People who run a 3D printer from a small single-board computer want to watch a print from another room. A fixed camera sees only part of the bed, so they need a small pan-tilt servo camera mount that the print server can steer. It should look down at the first layers and follow the print upward.

It stands loose on the table beside the printer. It must also accept screws from below, so that a user can fix it to a bracket or shelf. It is a cheap product, put together at a bench with ordinary hand tools. The ribbon must stay replaceable.

It carries the Raspberry Pi camera module v2. The board is 25 x 24 x 1 mm, with four 2.2 mm holes on 21 x 12.5 mm. The lens is level with the upper holes, 2.5 mm above the board's middle. A 15-way ribbon 16 mm wide leaves the top edge. The computer has a 2 x 20 pin header at 2.54 mm pitch. It gives 5 V on pins 2 and 4, and servo pulses on pins 15 (pan) and 13 (tilt).

| Need | Target or limit |
|---|---|
| Yearly volume | 50 |
| Payload | 3 g camera, plus its ribbon |
| Pan | at least 80° each way |
| Tilt | at least 20° down and 50° up |
| Move of 60°, either axis | 0.3 s or less |
| Standing loose | neither slides nor tips during its moves |
| Footprint | inside a 65 mm circle |
| Height at any tilt, without cables | 110 mm or less |
| Radius swept about the pan axis, without cables | 65 mm or less |
| Mass without cables | 60 g or less |
| Supply | 5 V, 5 W at most, camera included |
| Surroundings | indoors, up to 40 °C |

**Design reasoning**

## What the moves ask for

The camera weighs 3 g. With a housing and an arm I estimate the tilting part at 12 g, centred 28 mm from the tilt axis.

- **Holding level:** 0.012 kg × 9.81 × 28 mm = 3.3 mN m.
- **Speed:** I ramp each 60° move over 0.25 s. That takes 67 rad/s² and peaks at 480°/s.
- **Pan acceleration:** about 2 × 10⁻⁵ kg m² × 67 = 1.3 mN m.
- **Tilt acceleration:** about 0.7 mN m, so tilt needs 4 mN m in all.

The loads are small. The harder problem is a light base that stays put.

## Which servo

| Option | For | Against |
|---|---|---|
| Two 9 g servos | easy to buy, ample torque | about 11 g more; two stalled at 0.6 A or more draw at least 6 W |
| Two 3.7 g servos | 28 mN m stall at 4.8 V, 660°/s unloaded | plastic gears, no published steady rating |

I take the 3.7 g servo for both axes. Tilt uses 4 of 28 mN m, which leaves about 565°/s against the 480°/s needed. For steady holding I allow a third of stall, 9 mN m, against 3.3.

## Carrying the head on one shaft

The pan servo stands shaft up. A separate turntable bearing would relieve its shaft, but adds parts and height. The head puts about 5 mN m of bending on the shaft. Over the 8 mm between the servo's two plain bearings, that is 0.6 N on each. The slimmest part of the shaft is its 1.2 mm acetal stem. There 0.6 N × 2 mm gives 7 MPa, or at most 14 at the step, and acetal yields near 60. The shaft can carry the head alone.

The servo's case is centred on the foot, so its shaft lies 5.5 mm behind the foot's centre. Looking straight ahead, the camera overhangs that much less.

The tilt axis lies 55.4 mm above the table and 8.6 mm ahead of the pan axis. The camera's centreline runs 9.2 mm to one side of the pan axis. Aiming is by picture, so that offset mainly costs swept radius.

## Holding the camera from both sides

A camera hung on the tilt horn alone would need one arm, but every knock would go into the servo's output. A fork with a 4 mm stub opposite the shaft costs one more arm and gives a backstop. The arm's hole is 4.5 mm, so there is 0.25 mm of radial room. The servo can sit 0.2 mm off in its seat, and if it is set square, with its horn centred in the fork's pocket, the fork still turns freely as drawn. It is a backstop and not a close bearing. Only 0.05 mm is left for printing error, though, so the arm's hole has to grow before release.

The fork's jaws clasp the camera box, and its crossbar keeps the loose lid shut. Ribs on the jaws key into grooves in the box, with hot glue between. Alcohol frees the glue when the ribbon needs changing.

At 25° down, the box's lower rear edge passes 26.8 mm from the pan axis. The farthest corner of the servo's posts is at 22.5 mm, which leaves about 4 mm.

## Horns that can't slip

Each stock horn lies in a pocket of its own outline. On the pan horn, a second screw 10 mm from the axis cuts into both horn and carrier. At stall it sees 28 / 10 = 2.8 N. The tilt horn is glued in its pocket.

## A light foot that stays put

The whole mount is estimated at 57 g, or 0.56 N. A rubber ring under the rim bears at a mean radius of 26 mm.

- **Against turning:** at friction 0.6, 0.6 × 0.56 × 26 = 9 mN m, against 1.3 for a ramped pan move. A ribbon pull of 0.1 N, 40 mm from the pan axis, adds 4.
- **Against sliding:** 0.6 × 0.56 = 0.34 N, against 0.14 N for that pull and the push of a pan move.
- **Against tipping:** with the head turned to the side, the centre of mass stays about 22 mm inside the ring's edge, so 0.56 × 22 = 12 mN m. At its peak speed, a pan move pushes with about 0.03 N along its path and as much outward. At 55 mm height that is 2.4 mN m together. A ribbon pull of 0.1 N at the top of the box, 71 mm up, adds 7.1, which makes 9.5. With the camera 30° up, that pull acts 84 mm up, and the sum is 8.4 + 2.6 = 11 mN m. The head then overhangs a little less, which gives 0.56 × 22.8 = 13 against it.

A 56 mm rim without steel would give only 6 mN m against tipping, and that pull would tip it. The rim is therefore 64 mm wide, and a 6 g steel washer is glued into the foot's well. The mass limit leaves 3 g. For fixing down I offer two pilot holes 48 mm apart for 2.9 mm tapping screws. Fixed down, each screw takes 28 / 48 = 0.6 N at stall.

## Made fifty at a time

Six moulds would never pay back over 50 sets a year. Filament printing needs no tools. PLA softens near 60 °C, above the 40 °C limit, and prints cleanly. The camera box runs hotter: 0.8 W through 32 cm² of wall, at about 12 W/m²K, adds 21 K and makes 61 °C. Shell, lid and fork therefore have to change to PETG, which softens near 80 °C. The model still has them in PLA. Printing asks for a flat face on the bed, 45° undersides and 0.2 mm of room at fits.

| Piece | Material | Process | What that asks of it |
|---|---|---|---|
| Foot | PLA, 40% fill | printed upright | shoulder leans inward, studs stay shallow |
| Sole pad | self-adhesive natural rubber | laser-cut | flat outline |
| Servo stand | PLA | printed on its plate | gabled window for the lead |
| Carrier | PLA, 40% fill | printed floor down | support under the stub, whose loaded side is its top |
| Fork | PLA, to become PETG; 40% fill | printed on its lower edge | beads run along arms and jaws; rib flanks at 45° |
| Camera shell | PLA, to become PETG | printed face down | room, bosses and slot open upward |
| Camera lid | PLA, to become PETG | printed on its back | lip upward |

Bought parts are the servos with their horns and screws, the camera, two 2 x 5 board screws, the ribbon, two servo extension leads, a header housing, two resettable fuses with shrink sleeve, a steel washer 24 mm across, hot glue, and cyanoacrylate for the stand and the washer.

## Leads and ribbon

The servo plugs don't match the computer's pin order. Two extension leads therefore end in one 2 x 20 housing that covers the whole header. Turned round, none of its wires meets a supply pin.

The computer's adapter gives 2.5 A and wouldn't notice a stalled servo's 0.4 A. A jammed servo or chafed lead could then overheat with nobody in the room. Each red wire therefore has a resettable fuse soldered in just before the header plug, under a shrink sleeve. At room temperature it holds 0.12 A and trips at 0.29 A. Tilt's 4 of 28 mN m asks about 0.06 A, plus what the motor needs to turn itself. Hot glue grips the pan lead in the stand's window and the tilt lead at the carrier's cheek. A loop in the ribbon and a bight in the tilt lead give the axes their slack.

## Putting it together

1. Stick the pad to the foot, glue the washer to the floor of the well and glue the stand into its recess.
2. Centre both servos. Pass the pan plug through the window, set the servo on its pegs and glue the ears and the lead.
3. Screw the pan horn into the carrier, push both onto the shaft and drive the centre screw from above.
4. Screw the camera into its shell with the ribbon latched, lay on the lid, put hot glue in the box's grooves and push the fork over the box.
5. Fit the tilt horn and servo to the fork. Let this stage down 2.8 mm toward the stub side, slide it onto the stub until the gear cap meets its shoulder, and glue the servo and its lead.
6. Plug both servo leads into the extension leads.

For service, the servos come out by breaking their glue and undoing their horn screws.

## Check against the brief

| Target | Result | Verdict |
|---|---|---|
| 50 a year, cheap | no moulds | not costed |
| 3 g payload and ribbon | 3.3 mN m held, 9 allowed | camera met; ribbon's pull to be tested |
| Pan 80° each way | clear to 90° each way | clearance met; the servo's travel to be tested |
| Tilt 20° down, 50° up | clear from 25° down to 60° up | clearance met; the servo's travel to be tested |
| 60° in 0.3 s | 0.25 s, without the ribbon's drag, the motor's own inertia and the voltage lost in a fuse | to be tested |
| Stays put when loose | ramped moves with a 0.1 N ribbon pull: 5 against 9 mN m turning, 0.14 against 0.34 N sliding, 11 against 13 tipping | not met when a servo jumps after a power cut; ribbon's own pull to be tested |
| 65 mm footprint | 64 mm | met |
| 110 mm height | 96 mm at 60° up | met |
| 65 mm swept radius | under 56 mm | met |
| 60 g | 57 g, estimated, with the steel in the foot | to be weighed |
| 5 V, 5 W | 2 × 0.4 A × 5 V + 0.8 W = 4.8 W | stall current to be tested |
| 40 °C | PLA softens near 60 °C, and the camera box reaches about 61 °C; hot glue may creep sooner | not met by shell, lid and fork until they are PETG; other prints met; glue to be tested, in the box's grooves at 61 °C |
| Screws from below | two pilots, 48 mm apart | met |
| Ordinary hand tools | screwdriver, glue gun, side cutters and soldering iron | met |
| Replaceable ribbon | box pulls forward out of the fork once alcohol frees the glue | to be tested |

Weak spots, of which I accept all but the first and the last:

- Standing loose, the mount shifts if a servo jumps at stall torque, so the computer parks both axes at centre, where its first pulse finds them. After a power cut the head may stand elsewhere, and the mount can still shift, because the ring holds 9 mN m against the servo's 28. That misses the brief. A gentle first move from an unknown angle has still to be worked out on the servo, and the model doesn't have it. A ribbon pull above about 0.12 N at the top of the box can tip the mount during a move with the head turned to the side. Users with stiff cables should screw it down. If the mount's own ribbon proves to pull that hard, it needs a longer loop before release.
- The prints have no end stops, so software limits the travel.
- There is no brake. The servos hold only while they receive pulses.
- The fuses' rating rests on an estimated stall current, which their own resistance lowers. If they don't trip, a jammed servo could still overheat with nobody in the room. Before release they have to be tested to trip on a stall but not during moves at 40 °C.

design.py (build123d, millimetres) builds the pieces and their assembly, and ends with product, the parts list, where each made piece names the folder of its shop programs. Its other words: bodies: what moves as one, the first standing still; joins: how the copies of a body hold; joints: a tree, each at 0 in the pose drawn; couples: gears, screws, belts and cables; cables: drawn only; order: each copy with the way it comes from, and how far; show: about six seconds of the product at work; in_place: wound, tied or threaded where it sits; yearly: how many are made in a year; spec: the ratings, loads, sizes and flows of such a product; drives: what moves each axis; tools: tool points with their payload. Part 1 of 2:

FILE: design.py
"""Pan-tilt servo camera mount: six printed pieces on a rubber ring, two 3.7 g servos and a board camera."""
from math import acos, cos, degrees, pi, prod, radians, sin, tan

from build123d import *


# ---- Axes
PAN, TILT = 23, 17
PAN_LIMITS = (-90, 90)  # from straight ahead
TILT_LIMITS = (-25, 60)  # from level
TILT_Z = 55.4  # tilt axis above the table
PAN_BEHIND, PAN_ASIDE = 8.6, 9.2  # pan axis behind the tilt axis and toward the idler arm; the servo's output alone carries the head
FIT = 0.2  # room beside what is pushed into a print
LEAD_IN = 0.4  # chamfer at mouths, ends and bed edges
PEG_D = 1.8  # printed pegs in the holes of the pan servo's ears and of the camera board

# ---- Foot
FOOT_R, FOOT_FACETS, RIM_H = 32, 32, 9
FOOT_FLAT = 28.3  # one side of the rim is cut flat
COLLAR_R, COLLAR_H, FOOT_H = 20.6, 1, 18.2
COVE = (23.8, 12.8)  # radius and height of a point in the shoulder's cove
STUDS, STUD_R, STUD_AT, STUD_Z = 16, 2.5, 21.3, 13.4
WELL_R = 15.3
HOLLOW_R, HOLLOW_H, SOLE_TOP = 19, 6, 3  # the well widens at 45 degrees under the shoulder
WEIGHT_D, WEIGHT_BORE, WEIGHT_T = 24, 8.4, 2  # steel washer on the well's floor, against tipping
PAD_T, PAD_R, PAD_BORE_R, PAD_FLAT = 1, 31.4, 20.4, FOOT_FLAT - LEAD_IN  # rubber ring under the rim, which takes the pan's reaction
FIX_PITCH, FIX_PILOT, FIX_DEPTH, FIX_HOLE = 48, 2.4, 7, 3.4  # two 2.9 tapping screws from below fix it to a printer's bracket or a shelf
STAND_SINK = 1.2  # recess that locates and clocks the stand

# ---- Servo stand
POST_GAP, POST_T, POST_W, POST_TOP = 22.6, 5, 11.4, 36
PLATE_L, PLATE_W, PLATE_T, PLATE_CORNER = POST_GAP + 2 * POST_T, 21.4, 2, 2.4
PLATE_Z = FOOT_H - STAND_SINK
CHANNEL_W = 10
BRIDGE_W = 6  # ties the two feet together behind the servo
WINDOW_W, WINDOW_H = 4, 8.4  # passes the servo's plug on edge
EAR_PEG_H = 1.6  # a peg in each ear places and clocks the pan servo, under its glue

# ---- 3.7 g servo: z is the output's axis, the ears' underside is z = 0
SERVO_L, SERVO_W, SERVO_CORNER, SERVO_WALL = 20, 8.5, 0.8, 0.6
COLUMN_D, COLUMN_IN = 1.6, 1  # a column inside each corner of the clear case and cap
SERVO_NOSE = 4.5  # output's axis from the nearer end
SERVO_MID = SERVO_NOSE - SERVO_L / 2
SERVO_DOWN, COVER_H, CAP_H = 13, 2.6, 4.6
EAR_SPAN, EAR_T, EAR_CORNER, EAR_PITCH, EAR_HOLE = 30.6, 1, 3.6, 26.6, 2
TOWER_D, TOWER_TOP, TOWER_ROOF, HUMP_D, PIP_D, PIP_H = 8.2, 8, 0.8, 5.2, 3, 0.3
SPLINE_D, SPLINE_TEETH, SPLINE_DEPTH, SPLINE_TOP = 3.9, 20, 0.2, 11.2
STAGES = [(0.15, 41, 0.6), (0.2, 31, 0.6), (0.2, 31, 0.8), (0.25, 23, 1.5), (0.3, 18, 2.4)]  # module, teeth and width of each wheel from the motor on
PINION_TEETH, PRESSURE_ANGLE, BACKLASH, GEAR_PLAY = 9, 20, 0.04, 0.05
RATIOS = [teeth / PINION_TEETH for _, teeth, _ in STAGES]
CENTRES = [module * (teeth + PINION_TEETH) / 2 for module, teeth, _ in STAGES]
LEVELS = [sum(width + 2 * GEAR_PLAY for _, _, width in STAGES[:k]) for k in range(len(STAGES))]
LONG_PIN_X = -CENTRES[4]
SHORT_PIN_X = LONG_PIN_X - CENTRES[3]
MOTOR_X = SHORT_PIN_X - CENTRES[0]
SHAFTS_X = [MOTOR_X, SHORT_PIN_X, LONG_PIN_X, SHORT_PIN_X, LONG_PIN_X, 0]  # motor, four compound gears, output
GEAR_PIN_D, PIN_SKIN, DECK_T = 0.8, 0.3, 1.2
NUB, NUB_AT, STOP_ANGLE = 0.8, 2.6, 120  # the output's end stops inside the tower
MOTOR_D, MOTOR_L, MOTOR_NOSE_D, MOTOR_SHAFT_D = 6, 9, 3, 0.8  # coreless motor
STEM_D, STEM_ROOT_D, STEM_IN = 1.2, 1.7, 3  # the output's stem: stout beside the last gear, slim in the deck, which bears its side load
POT_W, POT_H, POT_CORNER, LEG_W, LEG_T, LEG_PITCH = 6.6, 4, 1.4, 0.6, 0.3, 2  # 5 kilohm potentiometer
CONTROL_L, CONTROL_W, CONTROL_T, CONTROL_Z = 18, 6.8, 0.6, -11.4  # control board
CHIP, PASSIVE = (3.9, 4.9, 1.5), (1.6, 0.8, 0.8)  # SO-8 and 0603 bodies
WIRE_D = 0.9
LEAD_X = 2  # the flat lead leaves the bottom cover here
HUB_D, HORN_Z, HORN_TOP = 7, 8.4, 12.4
HORN_T, HORN_REACH, HORN_TIP, HORN_HOLES, HORN_HOLE_D = 1.5, 12, 3.6, (6, 8, 10), 1.2  # the horn's arm
SCREW_D, SCREW_L, SCREW_CORE, SCREW_HEAD_D, SCREW_HEAD_H = 1.7, 6, 1.3, 3.2, 1.4  # horn screw
SCREW_HOLE, SCREW_BORE, SCREW_WEB = 2, 4, 1  # its hole, counterbore and seat in a print
ARM_SCREW_L, ARM_SCREW_AT = 4, HORN_HOLES[-1]  # a second screw cuts its thread in the pan horn's arm and in the carrier, so that the two have no play
POINT_L, POINT_D = 0.8, 0.2  # a tapping screw's point, in diameters
PLUG_PITCH, PLUG_L, PLUG_W, PLUG_T, PLUG_KEY = 2.54, 14, 7.8, 2.6, 0.6  # three-way plug for 2.54 mm pin headers
PAN_X = -SERVO_MID

# ---- Adapter lead from the servo plugs to the Raspberry Pi's 40-pin header, 2.54 mm pitch
SHROUD_L, SHROUD_END, SHROUD_WALL, PLUG_PLAY, PIN_L, PIN_W = 17, 22, 0.8, 0.05, 6, 0.64  # keyed socket of a servo extension lead
HEADER_PINS = 40  # the plug covers the whole header; turned round, none of its wires meets a supply pin
HEADER_WIRING = [(15, 2, 6), (13, 4, 14)]  # pins of signal, +5 V and ground: pan on GPIO 22, tilt on GPIO 27
FUSE_L, FUSE_W, FUSE_GAP = 12, 2.4, 4  # sleeved resettable fuse in each red wire, and its distance from the header plug

# ---- Carrier: y is the tilt axis, the camera looks toward -x
CARRIER_Y0, CARRIER_Y1, CARRIER_Z0, CARRIER_Z1 = -10.4, 1, -11, 2.4
BAY_X0, BAY_X1, BLOCK_T = -6.3, 17, 5.2
BLOCK_HOLES, BLOCK_HOLE_D = (-8.6, 19.6), 2
TONGUE_X0, TONGUE_X1, CHEEK_T = 1.8, 13.6, 3
FLOOR_TOP, NOSE_BEVEL, TONGUE_BEVEL, CHEEK_LOBE = -2.8, 7, 5, 3.6  # floor, bevels under the front block and the tongue, lobe round the stub
STUB_D, STUB_PLAY = 4, 0.5
END_FLOAT = 0.4  # between the idler arm and the cheek
LUG_AT, LUG_D, LUG_RECESS_D, LUG_RECESS, LUG_T = (2.3, 1.4), 7.4, 4.4, 0.6, 1.8
TILT_EARS_Y = 5.6  # underside of the tilt servo's ears
STOP_Y, STOP_T = TILT_EARS_Y + CAP_H, 2  # the tilt servo slides along its seat until its gear cap meets this shoulder, which sets the end float

# ---- Raspberry Pi camera module v2: 25 x 24 board, holes on 21 x 12.5, 15-way connector of 1 mm pitch
BOARD_W, BOARD_H, BOARD_T, BOARD_CORNER = 25, 24, 1, 2
HOLES_X, HOLES_Y, BOARD_HOLE = 21, 12.5, 2.2
LENS_UP = 2.5  # the lens, and the upper pair of holes, above the board's middle
BOARD_HOLES = [(side * HOLES_X / 2, LENS_UP - row * HOLES_Y) for row in (0, 1) for side in (-1, 1)]
HOLDER_W, HOLDER_H, BARREL_D, BARREL_H = 8.5, 3.6, 7.3, 5.4
RING_D, RING_H, RING_NOTCH, PUPIL_D, LENS_DISH = 5.6, 5.9, 1.3, 1.8, 0.5
SOCKET_W, SOCKET_L, SOCKET_H, SOCKET_MOUTH = 20.8, 5.5, 2.8, 1.2
FLEX_PLUG, FLEX_PLUG_Y, REGULATOR, REGULATOR_Y, REGULATOR_PITCH = (9, 4, 1.6), -7.5, (3, 2.5, 1), -4, 5
RIBBON_WAYS, RIBBON_PITCH, RIBBON_W = 15, 1, 16
RIBBON_OFF = 1.7  # the ribbon's plane behind the board
TAIL_L, TAIL_T = 8, 0.3  # stiffened end for the computer's camera socket

# ---- Camera box: z runs from the front face to the lid
BOX_W, BOX_H, BOX_CORNER, BOX_EDGE = 30.4, 29, 2.2, 2
SHELL_D, LID_T, LID_EDGE = 10.2, 1.8, 1
LENS_HOLE, SLOT_W, SLOT_D = 8.8, 19, 2.4
BOX_WALL, FACE_T, ROOM_CORNER = 2, 1.6, 1
ROOM_W, ROOM_H = BOX_W - 2 * BOX_WALL, BOX_H - 2 * BOX_WALL
SEAM = 0.3  # chamfers where shell and lid meet, and round the lens
BOARD_Z, BOSS_D = 5.8, 4.4  # four bosses under the board
PEG_HOLES, SCREW_HOLES = BOARD_HOLES[::3], BOARD_HOLES[1:3]  # pegs on one diagonal place the board, screws on the other clamp it
BOARD_SCREW, BOARD_PILOT, BOARD_PILOT_DEPTH = (2, 5, 3.8, 1.6), 1.6, 4.6  # diameter, length and head of those screws; their holes
LIP_T, LIP_H, LIP_X, LIP_Y = 1.2, 1.4, ROOM_W / 2 - FIT, ROOM_H / 2 - FIT  # the lid's lip
BOX_FRONT, BOX_UP = 38.4, 1  # front face ahead of the tilt axis, middle above the fork's
BOX_BACK = BOX_FRONT - SHELL_D - LID_T

# ---- Fork: y is the tilt axis
FORK_W, FORK_H, IDLER_ARM_T, CROSSBAR_T, ARM_END_R = 42, 12, 2.6, 4, 5.8
JAW_TIP, JAW_T, JAW_ROOT, SHOULDER_X = 34, 2.3, 28.7, 25.6
JAW_EDGE, JAW_BLEND = 0.6, 2  # radii at a jaw's tip, and at both ends of the shoulder behind it
JAW_Y = (BOX_W + FIT) / 2  # the box is a push fit between the jaws
RIB_W, RIB_H, RIB_L = 5, 0.7, 6.4  # a rib along each jaw keys the box by a groove in its side
GROOVE_W, GROOVE_DEPTH, GROOVE_L = RIB_W + FIT, 0.9, 7.2  # the groove has room for glue under the rib
HORN_SINK, GUSSET = 1, (9, 3)  # horn's pocket and gusset of the driven arm
HORN_FACE_Y = TILT_EARS_Y + HORN_TOP
CHEEK_Y = -FORK_W / 2 + IDLER_ARM_T + END_FLOAT
SLIDE_ON = IDLER_ARM_T + FIT  # fork and tilt servo are let down this far toward the idler side, then slid onto the stub
LEAD_Y = CHEEK_Y + CHEEK_T + WIRE_D  # the tilt lead runs on edge between the lug and the cheek
PAN_LEAD_Z = 19.6  # the pan lead lies flat in the post's window

EAR_BLOB = ((14, 0, POST_TOP - 0.8), 3.8, 5.4)
FRONT_BLOB = ((-5.6, -5, 1.8), 2, 2.8)
REAR_BLOB = ((16.2, -7.2, 3), 3, 3.2)
LUG_BLOBS = [((4.6, -7.6, 3.6), 2, 2.6), ((8, -9.2, 1.2), 2.6, 4.6)]  # a dab on the servo's edge runs into a pool beside the lug
LEAD_BLOB = ((9.8, -14.3, 0.8), 2.3, 4)
WINDOW_BLOB = ((13.8, 0, 20), 2.2, 3)
HORN_BLOB = ((-2.8, 17.4, 4.2), 2.2, 3)

BELOW = (Align.CENTER, Align.CENTER, Align.MAX)
ABOVE = (Align.CENTER, Align.CENTER, Align.MIN)


# ======== Shared outlines
def polar(r, angle):
    return r * cos(radians(angle)), r * sin(radians(angle))


def across(y):
    """The sketch plane square to the tilt axis at y: it draws in x and z, and extrudes toward -y."""
    return Plane.XZ.offset(-y)


def span(x0, x1, y0, y1):
    """A rectangle between its four sides."""
    with BuildSketch() as outline:
        with Locations((x0, y0)):
            Rectangle(x1 - x0, y1 - y0, align=Align.MIN)
    return outline.sketch


def horn_outline(room=0):
    """The single-arm horn seen along its axis, arm toward +x."""
    hub, tip, reach = HUB_D / 2 + room, HORN_TIP / 2 + room, HORN_REACH - HORN_TIP / 2
    touch = degrees(acos((hub - tip) / reach))
    (hx, hy), (tx, ty) = polar(hub, touch), polar(tip, touch)
    with BuildSketch() as outline:
        with BuildLine():
            ThreePointArc((hx, hy), (-hub, 0), (hx, -hy))
            Line((hx, -hy), (reach + tx, -ty))
            ThreePointArc((reach + tx, -ty), (reach + tip, 0), (reach + tx, ty))
            Line((reach + tx, ty), (hx, hy))
        make_face()
    return outline.sketch


def gear_outline(module, teeth):
    """Involute spur teeth, one of them on +x."""
    pitch, pressure = module * teeth / 2, radians(PRESSURE_ANGLE)
    base, root, tip = pitch * cos(pressure), pitch - 1.25 * module, pitch + module

    def half_tooth(r):
        roll = acos(min(base / r, 1))
        return degrees(pi / 2 / teeth - BACKLASH / 4 / pitch + tan(pressure) - pressure - tan(roll) + roll)

    with BuildSketch() as outline:
        with BuildLine():
            for k in range(teeth):
                at = 360 * k / teeth
                rise = ThreePointArc(*[polar(r, at - half_tooth(r)) for r in (root, pitch, tip)])
                fall = ThreePointArc(*[polar(r, at + half_tooth(r)) for r in (tip, pitch, root)])
                Line(rise @ 1, fall @ 0)
                Line(fall @ 1, polar(root, at + 360 / teeth - half_tooth(root)))
        make_face()
    return outline.sketch


def spline_outline():
    with BuildSketch() as outline:
        Polygon(*[polar(SPLINE_D / 2 - k % 2 * SPLINE_DEPTH, 180 * k / SPLINE_TEETH) for k in range(2 * SPLINE_TEETH)], align=None)
    return outline.sketch


def case_outline(inset=0):
    with BuildSketch() as outline:
        with Locations((SERVO_MID, 0)):
            RectangleRounded(SERVO_L - 2 * inset, SERVO_W - 2 * inset, SERVO_CORNER - inset)
    return outline.sketch


def case_room():
    """The inside of case and cap, between the corner columns."""
    with BuildSketch() as outline:
        add(case_outline(SERVO_WALL))
        with Locations((SERVO_MID, 0)), GridLocations(SERVO_L - 2 * COLUMN_IN, SERVO_W - 2 * COLUMN_IN, 2, 2):
            Circle(COLUMN_D / 2, mode=Mode.SUBTRACT)
    return outline.sketch


def ears_outline():
    with BuildSketch() as outline:
        with Locations((SERVO_MID, 0)):
            RectangleRounded(EAR_SPAN, SERVO_W, EAR_CORNER)
            with GridLocations(EAR_PITCH, 0, 2, 1):
                Circle(EAR_HOLE / 2, mode=Mode.SUBTRACT)
    return outline.sketch


def key_outline(face, width, depth):
    """A jaw's rib or the box's groove on each side, from x = +-face inward. Its flanks slope 45 degrees, and print without support."""
    with BuildSketch() as outline:
        with PolarLocations(face, 2):
            Trapezoid(width, depth, 45, rotation=90, align=(Align.CENTER, Align.MIN))
    return outline.sketch


def mouths(part, plane):
    """The edges of the holes and pockets that open in this plane."""
    faces = [face for face in part.faces().filter_by(plane) if abs(plane.to_local_coords(face.center()).Z) < 1e-6]
    return [edge for face in faces for wire in face.inner_wires() for edge in wire.edges()]


# ======== Made pieces
def make_foot():
    with BuildPart() as foot:
        with BuildSketch(Plane.XZ):  # coved shoulder and collar
            with BuildLine():
                Polyline((COLLAR_R, FOOT_H - COLLAR_H), (COLLAR_R, FOOT_H), (0, FOOT_H), (0, RIM_H), (FOOT_R - FIT, RIM_H))
                ThreePointArc((FOOT_R - FIT, RIM_H), COVE, (COLLAR_R, FOOT_H - COLLAR_H))
            make_face()
        revolve(axis=Axis.Z)
        chamfer(foot.edges().group_by(Axis.Z)[-1], LEAD_IN)
        with BuildSketch(Plane.XY.offset(PAD_T)):  # faceted rim
            RegularPolygon(FOOT_R, FOOT_FACETS)
        extrude(amount=RIM_H - PAD_T)
        split(bisect_by=Plane.YZ.offset(FOOT_FLAT), keep=Keep.BOTTOM)
        chamfer(foot.edges().group_by(Axis.Z)[0], LEAD_IN)
        with Locations((0, 0, STUD_Z)), PolarLocations(STUD_AT, STUDS):
            Sphere(STUD_R, rotation=(90, 0, 180))
        with BuildSketch(Plane.XZ):  # well
            Polygon((0, SOLE_TOP), (HOLLOW_R, SOLE_TOP), (HOLLOW_R, HOLLOW_H), (WELL_R, HOLLOW_H + HOLLOW_R - WELL_R), (WELL_R, FOOT_H), (0, FOOT_H), align=None)
        revolve(axis=Axis.Z, mode=Mode.SUBTRACT)
        with BuildSketch(Plane.XY.offset(PLATE_Z)):  # recess for the stand
            RectangleRounded(PLATE_L + 2 * FIT, PLATE_W + 2 * FIT, PLATE_CORNER + FIT)
        extrude(amount=STAND_SINK, mode=Mode.SUBTRACT)
        with Locations(Plane((0, 0, PAD_T), x_dir=(1, 0, 0), z_dir=(0, 0, -1))), GridLocations(0, FIX_PITCH, 1, 2):  # for the fixing screws
            CounterSinkHole(FIX_PILOT / 2, FIX_PILOT / 2 + LEAD_IN, FIX_DEPTH, 90)
    return foot.part


def make_sole_pad():
    with BuildPart() as pad:
        with BuildSketch():
            Circle(PAD_R)
            split(bisect_by=Plane.YZ.offset(PAD_FLAT), keep=Keep.BOTTOM)
            Circle(PAD_BORE_R, mode=Mode.SUBTRACT)
            with GridLocations(0, FIX_PITCH, 1, 2):
                Circle(FIX_HOLE / 2, mode=Mode.SUBTRACT)
        extrude(amount=PAD_T)
    return pad.part


def make_foot_weight():
    """A plain washer, bought."""
    with BuildPart() as weight:
        Cylinder(WEIGHT_D / 2, WEIGHT_T, align=ABOVE)
        Hole(WEIGHT_BORE / 2)
    return weight.part


def make_servo_stand():
    height, eaves = POST_TOP - PLATE_Z, PLATE_T + WINDOW_H
    with BuildPart() as stand:
        with BuildSketch():
            RectangleRounded(PLATE_L, PLATE_W, PLATE_CORNER)
            with Locations((0, -BRIDGE_W)):
                Rectangle(CHANNEL_W, PLATE_W, mode=Mode.SUBTRACT)
        extrude(amount=PLATE_T)
        with GridLocations(POST_GAP + POST_T, 0, 2, 1):
            Box(POST_T, POST_W, height, align=ABOVE)
        chamfer(stand.faces().sort_by(Axis.Z)[0].edges(), LEAD_IN)
        with BuildSketch(Plane.YZ):  # the lead's window is gabled, so that it prints without support
            Polygon((-WINDOW_W / 2, PLATE_T), (WINDOW_W / 2, PLATE_T), (WINDOW_W / 2, eaves), (0, eaves + WINDOW_W / 2), (-WINDOW_W / 2, eaves), align=None)
        extrude(amount=PLATE_L / 2, mode=Mode.SUBTRACT)
        with Locations((0, 0, height)), GridLocations(EAR_PITCH, 0, 2, 1):
            Cylinder(PEG_D / 2, EAR_PEG_H, align=ABOVE)
        chamfer(stand.edges().group_by(Axis.Z)[-1], LEAD_IN)
    return stand.part


def make_carrier():
    pan_axis, horn_top = Pos(PAN_BEHIND, -PAN_ASIDE) * Rot(0, 0, 90), POST_TOP + HORN_TOP - TILT_Z
    seat_x0, seat_x1 = -SERVO_NOSE - FIT, SERVO_L - SERVO_NOSE + FIT
    with BuildPart() as carrier:
        with BuildSketch(Plane.XY.offset(CARRIER_Z0)):  # cross-shaped floor
            add(span(BAY_X0, BAY_X1, CARRIER_Y0, CARRIER_Y1))
            add(span(TONGUE_X0, TONGUE_X1, CHEEK_Y, STOP_Y + STOP_T))
        extrude(amount=FLOOR_TOP - CARRIER_Z0)
        chamfer(carrier.edges().filter_by(Axis.X).group_by(Axis.Y)[-1].sort_by(Axis.Z)[0], TONGUE_BEVEL)
        with BuildSketch(Plane.XY.offset(CARRIER_Z0)):  # a block at each end of the servo
            add(span(BAY_X0 - BLOCK_T, BAY_X0, CARRIER_Y0, CARRIER_Y1))
            add(span(BAY_X1, BAY_X1 + BLOCK_T, CARRIER_Y0, CARRIER_Y1))
        extrude(amount=CARRIER_Z1 - CARRIER_Z0)
        chamfer(carrier.edges().filter_by(Axis.Y).group_by(Axis.X)[0].sort_by(Axis.Z)[0], NOSE_BEVEL)
        with BuildSketch(across(CHEEK_Y + CHEEK_T)):  # cheek, which leans forward to the stub
            Polygon((TONGUE_X0, CARRIER_Z0), (TONGUE_X1, CARRIER_Z0), (TONGUE_X1, CARRIER_Z1), (0, CARRIER_Z1), polar(CHEEK_LOBE, 210), align=None)
            Circle(CHEEK_LOBE)
        extrude(amount=CHEEK_T)
        with BuildSketch(across(CHEEK_Y)):  # idler stub
            Circle(STUB_D / 2)
        extrude(amount=END_FLOAT + IDLER_ARM_T)
        chamfer(carrier.faces().sort_by(Axis.Y)[0].edges(), LEAD_IN / 2)
        with BuildSketch(across(CARRIER_Y0)):  # round lug behind the servo's bottom; the lead bends round it
            with Locations(LUG_AT):
                Circle(LUG_D / 2)
                Rectangle(LUG_D, LUG_AT[1] - CARRIER_Z0, align=(Align.CENTER, Align.MAX))
        extrude(amount=LUG_T)
        with Locations(across(CARRIER_Y0 - LUG_T)), Locations(LUG_AT):
            Hole(LUG_RECESS_D / 2, LUG_RECESS)
        with BuildSketch(Plane.XY.offset(-SERVO_W / 2)):  # seat that lines the servo's shaft up with the stub, and passes its tower
            add(span(seat_x0, seat_x1, CARRIER_Y0, STOP_Y))
            add(span(seat_x0, SERVO_NOSE, STOP_Y, STOP_Y + STOP_T))
        extrude(amount=SERVO_W, mode=Mode.SUBTRACT)
        chamfer([carrier.edges().filter_by(Axis.Y).sort_by_distance((x, (CARRIER_Y0 + CARRIER_Y1) / 2, FLOOR_TOP))[0] for x in (seat_x0, seat_x1)], LEAD_IN)
        with Locations(across(CARRIER_Y0)), Locations(*[(x, 0) for x in BLOCK_HOLES]):
            Hole(BLOCK_HOLE_D / 2, CARRIER_Y1 - CARRIER_Y0)
        with BuildSketch(Plane.XY.offset(CARRIER_Z0)):  # pocket that keys the pan horn
            add(pan_axis * horn_outline(FIT))
        extrude(amount=horn_top - CARRIER_Z0, mode=Mode.SUBTRACT)
        chamfer(mouths(carrier, Plane.XY.offset(CARRIER_Z0)), LEAD_IN)
        with Locations(Pos(0, 0, FLOOR_TOP) * pan_axis):  # horn screw
            CounterBoreHole(SCREW_HOLE / 2, SCREW_BORE / 2, FLOOR_TOP - horn_top - SCREW_WEB, FLOOR_TOP - horn_top)
            with Locations((ARM_SCREW_AT, 0)):  # arm screw
                Hole(SCREW_CORE / 2, FLOOR_TOP - horn_top)
    return carrier.part


def make_fork():
    out, bar = FORK_W / 2, CROSSBAR_T - BOX_BACK
    idler, driven, end = IDLER_ARM_T - out, HORN_FACE_Y - HORN_SINK, FORK_H / 2
    tip, root, shoulder = (-JAW_TIP, JAW_Y + JAW_T), (-JAW_ROOT, JAW_Y + JAW_T), (-SHOULDER_X, out)
    side = [(-BOX_BACK, JAW_Y), (LEAD_IN - JAW_TIP, JAW_Y), (-JAW_TIP, JAW_Y + LEAD_IN), tip, root, shoulder, (end, out)]
    with BuildPart() as fork:
        with BuildSketch(Plane.XY.offset(-FORK_H / 2)) as plan:  # jaws, crossbar and arms
            Polygon(*[(x, -y) for x, y in side], *reversed(side), align=None)
            for (x, y), radius in ((tip, JAW_EDGE), (root, JAW_BLEND), (shoulder, JAW_BLEND)):
                fillet([plan.vertices().sort_by_distance((x, hand * y))[0] for hand in (-1, 1)], radius)
            Polygon((bar, idler), (end, idler), (end, driven), (bar + GUSSET[0], driven), (bar, driven - GUSSET[1]), align=None, mode=Mode.SUBTRACT)
        extrude(amount=FORK_H)
        with BuildSketch(Plane.YZ.offset(-BOX_BACK)):  # ribs
            with Locations((0, BOX_UP)):
                add(key_outline(JAW_Y, RIB_W, RIB_H))
        extrude(amount=-RIB_L)
        chamfer([fork.edges().sort_by_distance((-BOX_BACK - RIB_L, hand * (JAW_Y - RIB_H), BOX_UP))[0] for hand in (-1, 1)], LEAD_IN)
        fillet(fork.edges().filter_by(Axis.Y).group_by(Axis.X)[-1].group_by(Axis.Z)[-1], ARM_END_R)
        with Locations(across(-out)):  # runs on the stub
            Hole((STUB_D + STUB_PLAY) / 2, IDLER_ARM_T)
        with BuildSketch(across(HORN_FACE_Y)):  # pocket that keys the tilt horn
            add(Rot(0, 0, 180) * horn_outline(FIT))
        extrude(amount=HORN_SINK, mode=Mode.SUBTRACT)
        chamfer(mouths(fork, across(idler)) + mouths(fork, across(driven)), LEAD_IN)
        with Locations(Plane((0, out, 0), z_dir=(0, 1, 0))):  # horn screw
            CounterBoreHole(SCREW_HOLE / 2, SCREW_BORE / 2, out - HORN_FACE_Y - SCREW_WEB, out - HORN_FACE_Y)
    return fork.part


def make_camera_shell():
    with BuildPart() as shell:
        with BuildSketch():
            RectangleRounded(BOX_W, BOX_H, BOX_CORNER)
        extrude(amount=SHELL_D)
        fillet(shell.edges().group_by(Axis.Z)[0], BOX_EDGE)
        chamfer(shell.edges().group_by(Axis.Z)[-1], SEAM)
        with BuildSketch(Plane.XY.offset(FACE_T)):
            RectangleRounded(ROOM_W, ROOM_H, ROOM_CORNER)
        extrude(amount=SHELL_D, mode=Mode.SUBTRACT)
        with Locations((0, LENS_UP, FACE_T)):
            Hole(LENS_HOLE / 2, FACE_T)
        chamfer(mouths(shell, Plane.XY), SEAM)
        chamfer(mouths(shell, Plane.XY.offset(SHELL_D)), LEAD_IN)
        with BuildSketch(Plane.XY.offset(FACE_T)):  # bosses that grow out of the side walls, the lower ones out of the corners
            for x, y in BOARD_HOLES[1::2]:
                with Locations((x, y)):
                    Circle(BOSS_D / 2)
                add(span(x, ROOM_W / 2, y - BOSS_D / 2, y + BOSS_D / 2))
            add(span(x - BOSS_D / 2, ROOM_W / 2, -ROOM_H / 2, y))
            mirror(about=Plane.YZ)
        extrude(amount=BOARD_Z - FACE_T)
        with Locations((0, 0, BOARD_Z)), Locations(*PEG_HOLES):
            Cylinder(PEG_D / 2, BOARD_T + LEAD_IN, align=ABOVE)
        chamfer(shell.edges(Select.LAST).group_by(Axis.Z)[-1], LEAD_IN)
        with Locations((0, 0, BOARD_Z)), Locations(*SCREW_HOLES):
            CounterSinkHole(BOARD_PILOT / 2, BOARD_HOLE / 2, BOARD_PILOT_DEPTH, 90)
        with Locations((0, BOX_H / 2, SHELL_D)):  # ribbon slot, shut by the lid
            Box(SLOT_W, 2 * BOX_WALL, SLOT_D, align=BELOW, mode=Mode.SUBTRACT)
        with BuildSketch(Plane.XY.offset(SHELL_D)):  # grooves for the jaws' ribs
            add(key_outline(BOX_W / 2, GROOVE_W, GROOVE_DEPTH))
        extrude(amount=LID_T - GROOVE_L, mode=Mode.SUBTRACT)
    return shell.part


def make_camera_lid():
    """Its inner face is z = 0, and the lip hangs below. It fits either way up, and the fork's crossbar keeps it shut."""
    with BuildPart() as lid:
        with BuildSketch():
            RectangleRounded(BOX_W, BOX_H, BOX_CORNER)
        extrude(amount=LID_T)
        fillet(lid.edges().group_by(Axis.Z)[-1], LID_EDGE)
        chamfer(lid.edges().group_by(Axis.Z)[0], SEAM)
        with BuildSketch():  # grooves for the jaws' ribs
            add(key_outline(BOX_W / 2, GROOVE_W, GROOVE_DEPTH))
        extrude(amount=LID_T, mode=Mode.SUBTRACT)
        with BuildSketch():  # lip, open over the camera's connector
            RectangleRounded(2 * LIP_X, 2 * LIP_Y, ROOM_CORNER)
            Rectangle(2 * (LIP_X - LIP_T), 2 * (LIP_Y - LIP_T), mode=Mode.SUBTRACT)
            Rectangle(SOCKET_W + LIP_T, BOX_H, mode=Mode.SUBTRACT)
        extrude(amount=-LIP_H)
    return lid.part


# ======== The servo, bought as one unit; its case clips, grease and the motor's windings are left out
def make_servo_case():
    depth = SERVO_DOWN - COVER_H
    with BuildPart() as case:
        with BuildSketch():
            add(case_outline())
        extrude(amount=-depth)
        with BuildSketch(Plane.XY.offset(-DECK_T)):
            add(case_room())
        extrude(amount=-depth, mode=Mode.SUBTRACT)
        with Locations((LONG_PIN_X, 0)):  # lifts the second gear to its level
            Cylinder(GEAR_PIN_D, LEVELS[1], align=ABOVE)
        with Locations((LONG_PIN_X, 0), (SHORT_PIN_X, 0)):
            Hole(GEAR_PIN_D / 2, DECK_T - PIN_SKIN)
        Hole((STEM_D + GEAR_PLAY) / 2, DECK_T)  # lower plain bearing of the output
        with Locations((MOTOR_X, 0)):
            Hole(MOTOR_NOSE_D / 2, DECK_T)
    return case.part


def make_servo_gear_cap():
    ceiling = TOWER_TOP - TOWER_ROOF
    with BuildPart() as cap:
        with BuildSketch():
            add(ears_outline())
        extrude(amount=EAR_T)
        with BuildSketch():
            add(case_outline())
        extrude(amount=CAP_H)
        with BuildSketch():  # tower over the output, hump over the last pinion
            Circle(TOWER_D / 2)
            with Locations((LONG_PIN_X, 0)):
                Circle(HUMP_D / 2)
        extrude(amount=TOWER_TOP)
        chamfer(cap.edges().group_by(Axis.Z)[-1], SERVO_WALL / 2)
        with Locations((MOTOR_X, 0, CAP_H), (SHORT_PIN_X, 0, CAP_H)):
            Cylinder(PIP_D / 2, PIP_H, align=ABOVE)
        with BuildSketch():
            add(case_room())
        extrude(amount=CAP_H - SERVO_WALL, mode=Mode.SUBTRACT)
        with BuildSketch():
            Circle(TOWER_D / 2 - SERVO_WALL)
            with Locations((LONG_PIN_X, 0)):
                Circle(HUMP_D / 2 - SERVO_WALL)
        extrude(amount=ceiling, mode=Mode.SUBTRACT)
        with Locations(*[Rot(0, 0, side * STOP_ANGLE) * Pos(NUB_AT + NUB / 2, 0, ceiling) for side in (-1, 1)]):  # ends of the nub's track
            Box(2 * NUB, NUB, NUB - FIT, align=BELOW)
        with Locations((0, 0, TOWER_TOP)):  # plain bearing of the output
            Hole((SPLINE_D + GEAR_PLAY) / 2, TOWER_ROOF)
        for x, top in ((LONG_PIN_X, TOWER_TOP), (SHORT_PIN_X, CAP_H + PIP_H)):
            with Locations((x, 0)):
                Hole(GEAR_PIN_D / 2, top - PIN_SKIN)
    return cap.part


def make_servo_cover():
    with BuildPart() as cover:
        with BuildSketch(Plane.XY.offset(-SERVO_DOWN)):
            add(case_outline())
        extrude(amount=COVER_H)
        chamfer(cover.edges().group_by(Axis.Z)[0], SERVO_WALL / 2)
        with BuildSketch(Plane.XY.offset(SERVO_WALL - SERVO_DOWN)):
            add(case_outline(SERVO_WALL))
        extrude(amount=COVER_H, mode=Mode.SUBTRACT)
        with Locations((LEAD_X, 0, -SERVO_DOWN)):  # the lead's way out
            Box(WIRE_D + 2 * FIT, 3 * WIRE_D + 2 * FIT, SERVO_WALL, align=ABOVE, mode=Mode.SUBTRACT)
    return cover.part


def make_servo_output():
    (module, teeth, width), level = STAGES[-1], LEVELS[-1]
    with BuildPart() as output:
        with BuildSketch(Plane.XY.offset(level)):
            add(gear_outline(module, teeth))
        extrude(amount=width)
        with Locations((0, 0, level)):
            Cylinder(SPLINE_D / 2, HORN_Z - level, align=ABOVE)
            Cylinder(STEM_ROOT_D / 2, level - LEVELS[2], align=BELOW)
            Cylinder(STEM_D / 2, level + DECK_T + STEM_IN, align=BELOW)  # turns the potentiometer's wiper
        with Locations((NUB_AT, 0, level + width)):
            Box(NUB, NUB, NUB, align=ABOVE)
        with BuildSketch(Plane.XY.offset(HORN_Z)):
            add(spline_outline())
        extrude(amount=SPLINE_TOP - HORN_Z)
        with Locations((0, 0, SPLINE_TOP)):
            Hole(SCREW_CORE / 2, SCREW_L - SCREW_WEB)
    return output.part


def compound_gear(k):
    """The wheel of stage k under the pinion of the next stage."""
    module, teeth, width = STAGES[k]
    top = [*LEVELS, TOWER_TOP - TOWER_ROOF][k + 2]
    with BuildPart() as gear:
        with BuildSketch():
            add(gear_outline(module, teeth))
        extrude(amount=width)
        with BuildSketch(Plane.XY.offset(width)):
            add(gear_outline(STAGES[k + 1][0], PINION_TEETH))
        extrude(amount=top - LEVELS[k] - width - GEAR_PLAY)
        Hole((GEAR_PIN_D + GEAR_PLAY) / 2)
    return gear.part


def make_servo_first_gear():
    return compound_gear(0)


def make_servo_second_gear():
    return compound_gear(1)


def make_servo_third_gear():
    return compound_gear(2)


def make_servo_last_gear():
    return compound_gear(3)


def gear_pin(roof):
    with BuildPart() as pin:
        with Locations((0, 0, PIN_SKIN - DECK_T)):
            Cylinder(GEAR_PIN_D / 2, roof + DECK_T - 2 * PIN_SKIN, align=ABOVE)
    return pin.part


def make_servo_long_pin():
    return gear_pin(TOWER_TOP)


def make_servo_short_pin():
    return gear_pin(CAP_H + PIP_H)


def make_servo_motor():
    with BuildPart() as motor:
        with Locations((0, 0, -DECK_T)):
            Cylinder(MOTOR_D / 2, MOTOR_L, align=BELOW)
            Cylinder(MOTOR_NOSE_D / 2, DECK_T - FIT, align=ABOVE)
        Hole((MOTOR_SHAFT_D + GEAR_PLAY) / 2, MOTOR_L)
        with Locations((0, 0, CONTROL_Z + CONTROL_T)), GridLocations(0, 2 * LEG_PITCH, 1, 2):  # two tags, soldered to the board
            Box(LEG_W, LEG_T, -CONTROL_Z - CONTROL_T - DECK_T - MOTOR_L, align=ABOVE)
    return motor.part


def make_servo_motor_pinion():
    with BuildPart() as pinion:
        with BuildSketch():
            add(gear_outline(STAGES[0][0], PINION_TEETH))
        extrude(amount=LEVELS[2] - FIT)
        Cylinder(MOTOR_SHAFT_D / 2, MOTOR_L - GEAR_PLAY, align=BELOW)  # the armature's shaft
    return pinion.part


def make_servo_potentiometer():
    with BuildPart() as pot:
        with Locations((0, 0, -DECK_T)):
            Box(POT_W, POT_W, POT_H, align=BELOW)
            chamfer(pot.edges().filter_by(Axis.Z), POT_CORNER)
            Hole(STEM_D / 2 + GEAR_PLAY, STEM_IN + GEAR_PLAY)
        with Locations((LEG_W - POT_W / 2, 0, CONTROL_Z + CONTROL_T)), GridLocations(0, LEG_PITCH, 1, 3):  # three legs, soldered to the board
            Box(LEG_T, LEG_W, -CONTROL_Z - CONTROL_T - DECK_T - POT_H, align=ABOVE)
    return pot.part


def make_servo_board():
    with BuildPart() as board:
        with BuildSketch(Plane.XY.offset(CONTROL_Z)):
            with Locations((SERVO_MID, 0)):
                RectangleRounded(CONTROL_L, CONTROL_W, SERVO_CORNER)
        extrude(amount=CONTROL_T)
        with Locations((SERVO_MID, 0, CONTROL_Z + CONTROL_T)):  # control chip with its H-bridge
            Box(*CHIP, align=ABOVE)
        with Locations((0, 0, CONTROL_Z + CONTROL_T)), GridLocations(0, LEG_PITCH, 1, 3):  # capacitors and resistor
            Box(*PASSIVE, align=ABOVE)
    return board.part


def make_servo_horn():
    with BuildPart() as horn:
        with BuildSketch(Plane.XY.offset(HORN_TOP)):
            add(horn_outline())
            with Locations(*[(x, 0) for x in HORN_HOLES]):
                Circle(HORN_HOLE_D / 2, mode=Mode.SUBTRACT)
        extrude(amount=-HORN_T)
        with Locations((0, 0, HORN_Z)):
            Cylinder(HUB_D / 2, HORN_TOP - HORN_T - HORN_Z, align=ABOVE)
        with BuildSketch(Plane.XY.offset(HORN_Z)):
            add(spline_outline())
        extrude(amount=SPLINE_TOP - HORN_Z, mode=Mode.SUBTRACT)
        with Locations((0, 0, HORN_TOP)):
            Hole(SCREW_HOLE / 2, HORN_TOP - HORN_Z)
    return horn.part


def tapping_screw(d, length, head_d, head_h):
    with BuildPart() as screw:
        Cylinder(head_d / 2, head_h, align=ABOVE)
        fillet(screw.edges().group_by(Axis.Z)[-1], head_h / 2)
        with Locations((0, 0, head_h)), PolarLocations(0, 2, angular_range=180):  # cross recess
            Box(d, d / 4, d / 2, align=BELOW, mode=Mode.SUBTRACT)
        Cylinder(d / 2, length - POINT_L * d, align=BELOW)
        with Locations((0, 0, -length)):
            Cone(POINT_D * d / 2, d / 2, POINT_L * d, align=ABOVE)
    return screw.part


def make_horn_screw():
    return tapping_screw(SCREW_D, SCREW_L, SCREW_HEAD_D, SCREW_HEAD_H)


def make_arm_screw():
    return tapping_screw(SCREW_D, ARM_SCREW_L, SCREW_HEAD_D, SCREW_HEAD_H)


def make_board_screw():
    return tapping_screw(*BOARD_SCREW)


def plug_outline(room=0):
    """A servo plug seen from its end; the two cut corners key it."""
    with BuildSketch() as outline:
        with Locations((0, PLUG_T / 2)):
            Rectangle(PLUG_W + 2 * room, PLUG_T + 2 * room)
        chamfer(outline.vertices().group_by(Axis.Y)[-1], PLUG_KEY)
    return outline.sketch


def make_servo_plug():
    """The wires enter at x = 0."""
    with BuildPart() as plug:
        with BuildSketch(Plane.YZ):
            add(plug_outline())
        extrude(amount=PLUG_L)
        with Locations((PLUG_L, 0, PLUG_T / 2)), GridLocations(0, PLUG_PITCH, 1, 3):  # sockets
            Box(PLUG_L, WIRE_D, WIRE_D, mode=Mode.SUBTRACT)
        with Locations((PLUG_L / 2, 0, PLUG_T)), GridLocations(0, PLUG_PITCH, 1, 3):  # latch windows of the crimps
            Box(PLUG_PITCH, PLUG_PITCH / 2, PLUG_KEY / 2, align=BELOW, mode=Mode.SUBTRACT)
    return plug.part


# ======== The adapter lead: two bought servo extension leads, their far crimps set in one bought housing
def make_servo_socket():
    """It lies as the plug that it takes; its wires leave at x = SHROUD_END."""
    with BuildPart() as socket:
        with Locations((SHROUD_END, 0, PLUG_T / 2)):
            Box(SHROUD_L, PLUG_W + 2 * SHROUD_WALL, PLUG_T + 2 * SHROUD_WALL, align=(Align.MAX, Align.CENTER, Align.CENTER))
        with BuildSketch(Plane.YZ):
            add(plug_outline(PLUG_PLAY))
        extrude(amount=PLUG_L, mode=Mode.SUBTRACT)
        with Locations((PLUG_L, 0, PLUG_T / 2)), GridLocations(0, PLUG_PITCH, 1, 3):  # pins
            Box(PIN_L, PIN_W, PIN_W, align=(Align.MAX, Align.CENTER, Align.CENTER))
    return socket.part


def header_way(pin):
    """y and z of the way that meets this pin of the computer's header."""
    return (pin - 1) // 2 * PLUG_PITCH, (pin % 2 + 0.5) * PLUG_PITCH


def make_header_plug():
    """The wires enter at x = 0."""
    with BuildPart() as plug:
        with Locations((0, -PLUG_PITCH / 2)):
            Box(PLUG_L, HEADER_PINS / 2 * PLUG_PITCH, 2 * PLUG_PITCH, align=Align.MIN)
        chamfer(plug.edges().filter_by(Axis.X).group_by(Axis.Y)[0].sort_by(Axis.Z)[-1], PLUG_KEY)  # marks pin 1
        with Locations(*[(PLUG_L, *header_way(pin)) for pin in range(1, HEADER_PINS + 1)]):  # sockets
            Box(PLUG_L, WIRE_D, WIRE_D, mode=Mode.SUBTRACT)
    return plug.part


def make_fuse():
    """The red wire enters at x = 0 and leaves at x = FUSE_L."""
    with BuildPart() as fuse:
        Box(FUSE_L, FUSE_W, PLUG_PITCH, align=(Align.MIN, Align.CENTER, Align.CENTER))
    return fuse.part


# ======== The camera module, bought as one unit: the board's front is z = 0, and it looks toward +z
def make_camera_board():
    with BuildPart() as board:
        with BuildSketch():
            RectangleRounded(BOARD_W, BOARD_H, BOARD_CORNER)
            with Locations(*BOARD_HOLES):
                Circle(BOARD_HOLE / 2, mode=Mode.SUBTRACT)
        extrude(amount=-BOARD_T)
        with Locations((0, FLEX_PLUG_Y)):  # plug of the sensor's flex
            Box(*FLEX_PLUG, align=ABOVE)
        with Locations((0, REGULATOR_Y, -BOARD_T)), GridLocations(REGULATOR_PITCH, 0, 3, 1):  # regulators and clock
            Box(*REGULATOR, align=BELOW)
    return board.part


def make_camera_connector():
    with BuildPart() as connector:
        with Locations((0, (BOARD_H - SOCKET_L) / 2, -BOARD_T)):
            Box(SOCKET_W, SOCKET_L, SOCKET_H, align=BELOW)
        with Locations((0, BOARD_H / 2, -BOARD_T - RIBBON_OFF)):
            Box(RIBBON_W + FIT, SOCKET_L, SOCKET_MOUTH, mode=Mode.SUBTRACT)
    return connector.part


def make_camera_lens():
    with BuildPart() as lens:
        Box(HOLDER_W, HOLDER_W, HOLDER_H, align=ABOVE)
        Cylinder(BARREL_D / 2, BARREL_H, align=ABOVE)
        with Locations((0, 0, BARREL_H)):
            Hole(RING_D / 2 + FIT, LENS_DISH)
        Cylinder(RING_D / 2, RING_H, align=ABOVE)
        with Locations((0, 0, RING_H)):
            with PolarLocations(RING_D / 2, 4, start_angle=45):  # notches for the focusing tool
                Box(RING_NOTCH, RING_NOTCH, RING_H - BARREL_H + FIT, align=BELOW, mode=Mode.SUBTRACT)
            Cone(PUPIL_D / 4, PUPIL_D / 2, LENS_DISH, align=BELOW, mode=Mode.SUBTRACT)
    return lens.part


def make_ribbon_tail():
    """The ribbon enters at x = 0."""
    with BuildPart() as tail:
        Box(TAIL_L, RIBBON_W, TAIL_T, align=(Align.MIN, Align.CENTER, Align.MIN))
    return tail.part


# ======== Hot glue, as it sets round its neighbours
def glue_blob(blobs, along, neighbours):
    with BuildPart() as glue:
        for middle, radius, half_length in blobs:
            with BuildSketch(Plane(middle, x_dir=along, z_dir=(0, 0, 1))):
                Ellipse(half_length, radius)
                split(bisect_by=Plane.XZ)
            revolve(axis=Axis(middle, along))
        for neighbour in neighbours:
            add(neighbour, mode=Mode.SUBTRACT)
    return glue.part


def servo_body():
    with BuildPart() as body:
        with BuildSketch(Plane.XY.offset(-SERVO_DOWN)):
            add(case_outline())
        extrude(amount=SERVO_DOWN + CAP_H)
        with BuildSketch():
            add(ears_outline())
        extrude(amount=EAR_T)
    return body.part


def make_ear_glue():
    between_posts = Box(POST_GAP, PLATE_W, POST_TOP, align=ABOVE)
    return glue_blob([EAR_BLOB], (0, 1, 0), [STAND * make_servo_stand(), PAN_SERVO * servo_body(), between_posts])


def make_front_glue():
    return glue_blob([FRONT_BLOB], (0, 1, 0), [make_carrier(), SERVO_IN_HEAD * servo_body()])


def make_rear_glue():
    return glue_blob([REAR_BLOB], (0, 1, 0), [make_carrier(), SERVO_IN_HEAD * servo_body()])


def make_lug_glue():
    return glue_blob(LUG_BLOBS, (1, 0, 0), [make_carrier(), SERVO_IN_HEAD * servo_body()])


def make_lead_glue():
    """Grips the tilt lead at the cheek, so that no pull reaches the servo."""
    lead = Pos(0, LEAD_Y) * Box(2 * BAY_X1, WIRE_D, 3 * WIRE_D)
    return glue_blob([LEAD_BLOB], (1, 0, 0), [make_carrier(), lead])


def make_window_glue():
    """Grips the pan lead in the post's window."""
    lead = Pos(0, 0, PAN_LEAD_Z) * Box(2 * PLATE_L, 3 * WIRE_D, WIRE_D)
    return glue_blob([WINDOW_BLOB], (0, 1, 0), [STAND * make_servo_stand(), lead])


def make_horn_glue():
    return glue_blob([HORN_BLOB], (1, 0, 0), [make_fork(), SERVO_IN_HEAD * make_servo_horn()])


# ======== Places
TABLE = Location()
STAND = Pos(0, 0, PLATE_Z)
PAN_SERVO = Pos(PAN_X, 0, POST_TOP)
HEAD = Pos(PAN_X, 0, 0) * Rot(0, 0, PAN) * Pos(-PAN_BEHIND, PAN_ASIDE, TILT_Z)
SERVO_IN_HEAD = Location(Plane((0, TILT_EARS_Y, 0), x_dir=(-1, 0, 0), z_dir=(0, 1, 0)))
TILT_SERVO = HEAD * SERVO_IN_HEAD
FORK = HEAD * Rot(0, TILT, 0)
BOX = FORK * Location(Plane((-BOX_FRONT, 0, BOX_UP), x_dir=(0, 1, 0), z_dir=(1, 0, 0)))
CAMERA = BOX * Pos(0, 0, BOARD_Z) * Rot(0, 180, 0)
SERVOS = [(PAN_SERVO, PAN), (TILT_SERVO, TILT)]
PAN_HORN = PAN_SERVO * Rot(0, 0, PAN + 90)
PLUGS = [Pos(72, 0, SHROUD_WALL), Pos(96, 34, SHROUD_WALL) * Rot(0, 0, -90)]  # the cables' ends lie on the table, where the computer stands
HEADER = Pos(130, -8, 0)
FUSES = [HEADER * Pos(-FUSE_L - FUSE_GAP, *header_way(pins[1])) for pins in HEADER_WIRING]
TAIL = Pos(76, -14, 0) * Rot(0, 0, 170)


def gear_places(k):
    """Where shaft k (0 the motor's, 1 to 4 the compound gears) lies in each servo, its teeth in mesh."""
    places = []
    for servo, angle in SERVOS:
        for stage in reversed(range(k, len(STAGES))):
            toward_pinion = 180 * (SHAFTS_X[stage] < SHAFTS_X[stage + 1])
            angle = toward_pinion + 180 + 180 / PINION_TEETH - (angle - toward_pinion) * RATIOS[stage]
        places.append(servo * Pos(SHAFTS_X[k], 0, [0, *LEVELS][k] + GEAR_PLAY / 2) * Rot(0, 0, angle))
    return places

if __name__ == "__main__":
    case, gear_cap, cover, output = make_servo_case(), make_servo_gear_cap(), make_servo_cover(), make_servo_output()
    first_gear, second_gear, third_gear, last_gear = make_servo_first_gear(), make_servo_second_gear(), make_servo_third_gear(), make_servo_last_gear()
    long_pin, short_pin, motor, pinion = make_servo_long_pin(), make_servo_short_pin(), make_servo_motor(), make_servo_motor_pinion()
    pot, control, horn, screw = make_servo_potentiometer(), make_servo_board(), make_servo_horn(), make_horn_screw()
    plug, socket, board_screw, ear_glue = make_servo_plug(), make_servo_socket(), make_board_screw(), make_ear_glue()
    fuse = make_fuse()
    assembly = Compound(children=[
        TABLE * make_foot(),  # Foot-1
        TABLE * make_sole_pad(),  # Sole pad-1
        Pos(0, 0, SOLE_TOP) * make_foot_weight(),  # Foot weight-1
        STAND * make_servo_stand(),  # Servo stand-1
        HEAD * make_carrier(),  # Carrier-1
        FORK * make_fork(),  # Fork-1
        BOX * make_camera_shell(),  # Camera shell-1
        BOX * Pos(0, 0, SHELL_D) * make_camera_lid(),  # Camera lid-1
        CAMERA * make_camera_board(),  # Camera board-1
        CAMERA * make_camera_connector(),  # Camera connector-1
        CAMERA * Pos(0, LENS_UP) * make_camera_lens(),  # Camera lens-1
        *[BOX * Pos(x, y, BOARD_Z + BOARD_T) * board_screw for x, y in SCREW_HOLES],  # Board screw
        TAIL * make_ribbon_tail(),  # Ribbon tail-1
        *[servo * case for servo, _ in SERVOS],  # Servo case
        *[servo * gear_cap for servo, _ in SERVOS],  # Servo gear cap
        *[servo * cover for servo, _ in SERVOS],  # Servo cover
        *[servo * Pos(MOTOR_X, 0) * motor for servo, _ in SERVOS],  # Servo motor
        *[place * pinion for place in gear_places(0)],  # Servo motor pinion
        *[place * first_gear for place in gear_places(1)],  # Servo first gear
        *[place * second_gear for place in gear_places(2)],  # Servo second gear
        *[place * third_gear for place in gear_places(3)],  # Servo third gear
        *[place * last_gear for place in gear_places(4)],  # Servo last gear
        *[servo * Rot(0, 0, angle) * output for servo, angle in SERVOS],  # Servo output
        *[servo * Pos(LONG_PIN_X, 0) * long_pin for servo, _ in SERVOS],  # Servo long pin
        *[servo * Pos(SHORT_PIN_X, 0) * short_pin for servo, _ in SERVOS],  # Servo short pin
        *[servo * pot for servo, _ in SERVOS],  # Servo potentiometer
        *[servo * control for servo, _ in SERVOS],  # Servo board
        PAN_HORN * horn,  # Servo horn-1
        TILT_SERVO * Rot(0, 0, TILT) * horn,  # Servo horn-2
        *[servo * Pos(0, 0, HORN_TOP + SCREW_WEB) * screw for servo, _ in SERVOS],  # Horn screw
        PAN_HORN * Pos(ARM_SCREW_AT, 0, HORN_TOP - HORN_T) * Rot(180, 0, 0) * make_arm_screw(),  # Arm screw-1
        *[place * plug for place in PLUGS],  # Servo plug
        *[place * socket for place in PLUGS],  # Servo socket
        HEADER * make_header_plug(),  # Header plug-1
        *[place * fuse for place in FUSES],  # Fuse
        *[Rot(0, 0, angle) * ear_glue for angle in (0, 180)],  # Ear glue
        TABLE * make_window_glue(),  # Window glue-1
        HEAD * make_front_glue(),  # Front glue-1
        HEAD * make_rear_glue(),  # Rear glue-1
        HEAD * make_lug_glue(),  # Lug glue-1
        HEAD * make_lead_glue(),  # Lead glue-1
        FORK * make_horn_glue(),  # Horn glue-1
    ])


def point(place, *xyz):
    return [round(v, 3) for v in (place * Pos(*xyz)).position]


def way(place, *xyz):
    return [round(v, 4) for v in ((place * Pos(*xyz)).position - place.position).normalized()]


def flat_cable(stations, finishes, d):
    """Conductors side by side. A station: body, its place, the cable's middle, its heading, and the step from one conductor to the next."""
    cables = []
    for k, finish in enumerate(finishes):
        steps = k - (len(finishes) - 1) / 2
        through = [[body, point(place, *(Vector(at) + Vector(step) * steps)), way(place, *heading)] for body, place, at, heading, step in stations]
        cables.append({"d": d, "finish": finish, "through": through})
    return cables


def adapter_wires(socket, fuse, pins):
    """Three wires from a servo socket to their ways in the header plug; the fuse parts the red one in two."""
    wires, onward = [], way(HEADER, 1, 0, 0)
    for step, pin, finish in zip((-1, 0, 1), pins, LEAD_COLOURS):
        ends = [
            ["base", point(socket, SHROUD_END, step * PLUG_PITCH, PLUG_T / 2), way(socket, 1, 0, 0)],
            ["base", point(HEADER, 0, *header_way(pin)), onward]]
        if step == 0:
            ends[1:1] = [["base", point(fuse, x, 0, 0), onward] for x in (0, FUSE_L)]
        wires += [{"d": WIRE_D, "finish": finish, "through": ends[k:k + 2]} for k in range(0, len(ends), 2)]
    return wires


def servo_parts(n):
    """Fixed parts, and the turning ones from the motor to the output, of servo n."""
    fixed = ("case", "gear cap", "cover", "long pin", "short pin", "motor", "potentiometer", "board")
    turning = ("motor pinion", "first gear", "second gear", "third gear", "last gear", "output")
    return [f"Servo {part}-{n}" for part in fixed], [f"Servo {part}-{n}" for part in turning]


def gear_train(axis, n, on):
    """Bodies, hinges and meshes of the gears in servo n, which drives that axis."""
    servo, turning = SERVOS[n - 1][0], servo_parts(n)[1]
    names = [f"{axis} rotor", *[f"{axis} gear {k}" for k in range(1, len(STAGES))], axis]
    bodies = {name: [copy] for name, copy in zip(names[:-1], turning)}
    hinges = [{"name": name, "type": "hinge", "on": on, "moves": name, "at": point(servo, x, 0, 0), "axis": way(servo, 0, 0, 1)} for name, x in zip(bodies, SHAFTS_X)]
    meshes = [{"follows": names[k], "drive": names[k + 1], "ratio": -RATIOS[k], "between": turning[k:k + 2]} for k in reversed(range(len(STAGES)))]
    return bodies, hinges, meshes


# ---- Cable routes: a station in free air only shapes the hanging cable, which has no clip there
LEAD_COLOURS = ("white plastic", "red plastic", "black plastic")  # signal, +5 V, ground
FLAT, ON_EDGE, AT_PLUG = (0, WIRE_D, 0), (0, 0, WIRE_D), (0, PLUG_PITCH, 0)
LEAD_BEND = 3 * WIRE_D  # radius of the tilt lead round the lug
PAN_LEAD = [
    ("base", PAN_SERVO, (LEAD_X, 0, CONTROL_Z), (0, 0, -1), FLAT),
    ("base", PAN_SERVO, (LEAD_X, 0, -SERVO_DOWN), (0, 0, -1), FLAT),
    ("base", TABLE, (POST_GAP / 2, 0, PAN_LEAD_Z), (1, 0, 0), FLAT),
    ("base", TABLE, (PLATE_L / 2, 0, PAN_LEAD_Z), (1, 0, 0), FLAT),
    ("base", TABLE, (22, 0, 19.2), (1, 0, -0.1), FLAT),
    ("base", TABLE, (35, 0, 16), (1, 0, -0.5), FLAT),
    ("base", TABLE, (43, 0, 11.5), (1, 0, -0.45), FLAT),
    ("base", TABLE, (54, 0, 9), (1, 0, -0.2), FLAT),
    ("base", PLUGS[0], (-6, 0, 2.2), (1, 0, -0.3), FLAT),
    ("base", PLUGS[0], (0, 0, PLUG_T / 2), (1, 0, 0), AT_PLUG)]
TILT_LEAD = [
    ("carrier", TILT_SERVO, (LEAD_X, 0, CONTROL_Z), (0, 0, -1), FLAT),
    ("carrier", HEAD, (-LEAD_X, LEAD_Y + LEAD_BEND, 0), (0, -1, 0), ON_EDGE),
    ("carrier", HEAD, (LEAD_BEND - LEAD_X, LEAD_Y, 0), (1, 0, 0), ON_EDGE),
    ("carrier", HEAD, (TONGUE_X1, LEAD_Y, 0), (1, 0, 0), ON_EDGE),
    ("carrier", HEAD, (22, LEAD_Y, -1.2), (1, 0, -0.35), FLAT),
    ("carrier", HEAD, (34, LEAD_Y, -10), (1, 0, -1), (-0.5, 0.5, -0.5)),
    ("base", TABLE, (68, 24, 4), (0.8, 0.4, -0.5), (-0.4, 0.8, 0)),
    ("base", PLUGS[1], (-6, -16, 0), (-1, 0, 0), (0, -WIRE_D, 0)),  # a bight on the table gives the pan its slack
    ("base", PLUGS[1], (-14, -8, 0), (0, 1, 0), (-WIRE_D, 0, 0)),
    ("base", PLUGS[1], (-6, 0, PLUG_T / 2), (1, 0, 0), FLAT),
    ("base", PLUGS[1], (0, 0, PLUG_T / 2), (1, 0, 0), AT_PLUG)]
RIBBON = [
    ("fork", CAMERA, (0, (BOARD_H - SOCKET_L) / 2, -BOARD_T - RIBBON_OFF), (0, 1, 0), (-RIBBON_PITCH, 0, 0)),
    ("fork", CAMERA, (0, BOX_H / 2, -BOARD_T - RIBBON_OFF), (0, 1, 0), (-RIBBON_PITCH, 0, 0)),
    ("fork", TABLE, (-6, 2, 93), (1, 0.2, -0.1), (-0.2, 0.95, -0.35)),
    ("base", TABLE, (48, -5, 53.5), (0.6, -0.2, -0.75), (-0.1, 0.95, -0.4)),
    ("base", TAIL, (-19, 0, 10.5), (0, 0, -1), (0, -RIBBON_PITCH, 0)),  # a loop gives both axes their slack
    ("base", TAIL, (-9, 0, RIBBON_PITCH / 2), (1, 0, 0), (0, -RIBBON_PITCH, 0)),
    ("base", TAIL, (0, 0, RIBBON_PITCH / 2), (1, 0, 0), (0, -RIBBON_PITCH, 0))]

SERVO = f"hobby servo micro 3.7 g, 4.8 to 6 V, 0.028 N m, plastic gears {prod(RATIOS):.0f}:1, potentiometer"
CAMERA_UNIT = "Raspberry Pi camera module v2, 3.3 V 0.25 A"
CLEAR_BLUE = "#1090ff clear plastic"
PAN_BODIES, PAN_HINGES, PAN_MESHES = gear_train("pan", 1, "base")
TILT_BODIES, TILT_HINGES, TILT_MESHES = gear_train("tilt", 2, "carrier")
CAMERA_PARTS = ["Camera board-1", "Camera connector-1", "Camera lens-1"]
BOARD_SCREWS = ["Board screw-1", "Board screw-2"]
CABLE_ENDS = ["Servo socket-1", "Servo socket-2", "Fuse-1", "Fuse-2", "Header plug-1", "Ribbon tail-1"]
UP, DOWN, TO_HORN, BEHIND_BOX = [0, 0, 1], [0, 0, -1], way(HEAD, 0, 1, 0), way(BOX, 0, 0, 1)

product = {
    "name": "Pan-tilt servo camera mount",
    "yearly": 50,
    "pieces": {
        "Foot": {"folder": "foot", "material": "PLA", "finish": "black plastic"},
        "Sole pad": {"folder": "sole_pad", "material": "rubber NR", "finish": "black rubber"},
        "Servo stand": {"folder": "servo_stand", "material": "PLA", "finish": "black plastic"},
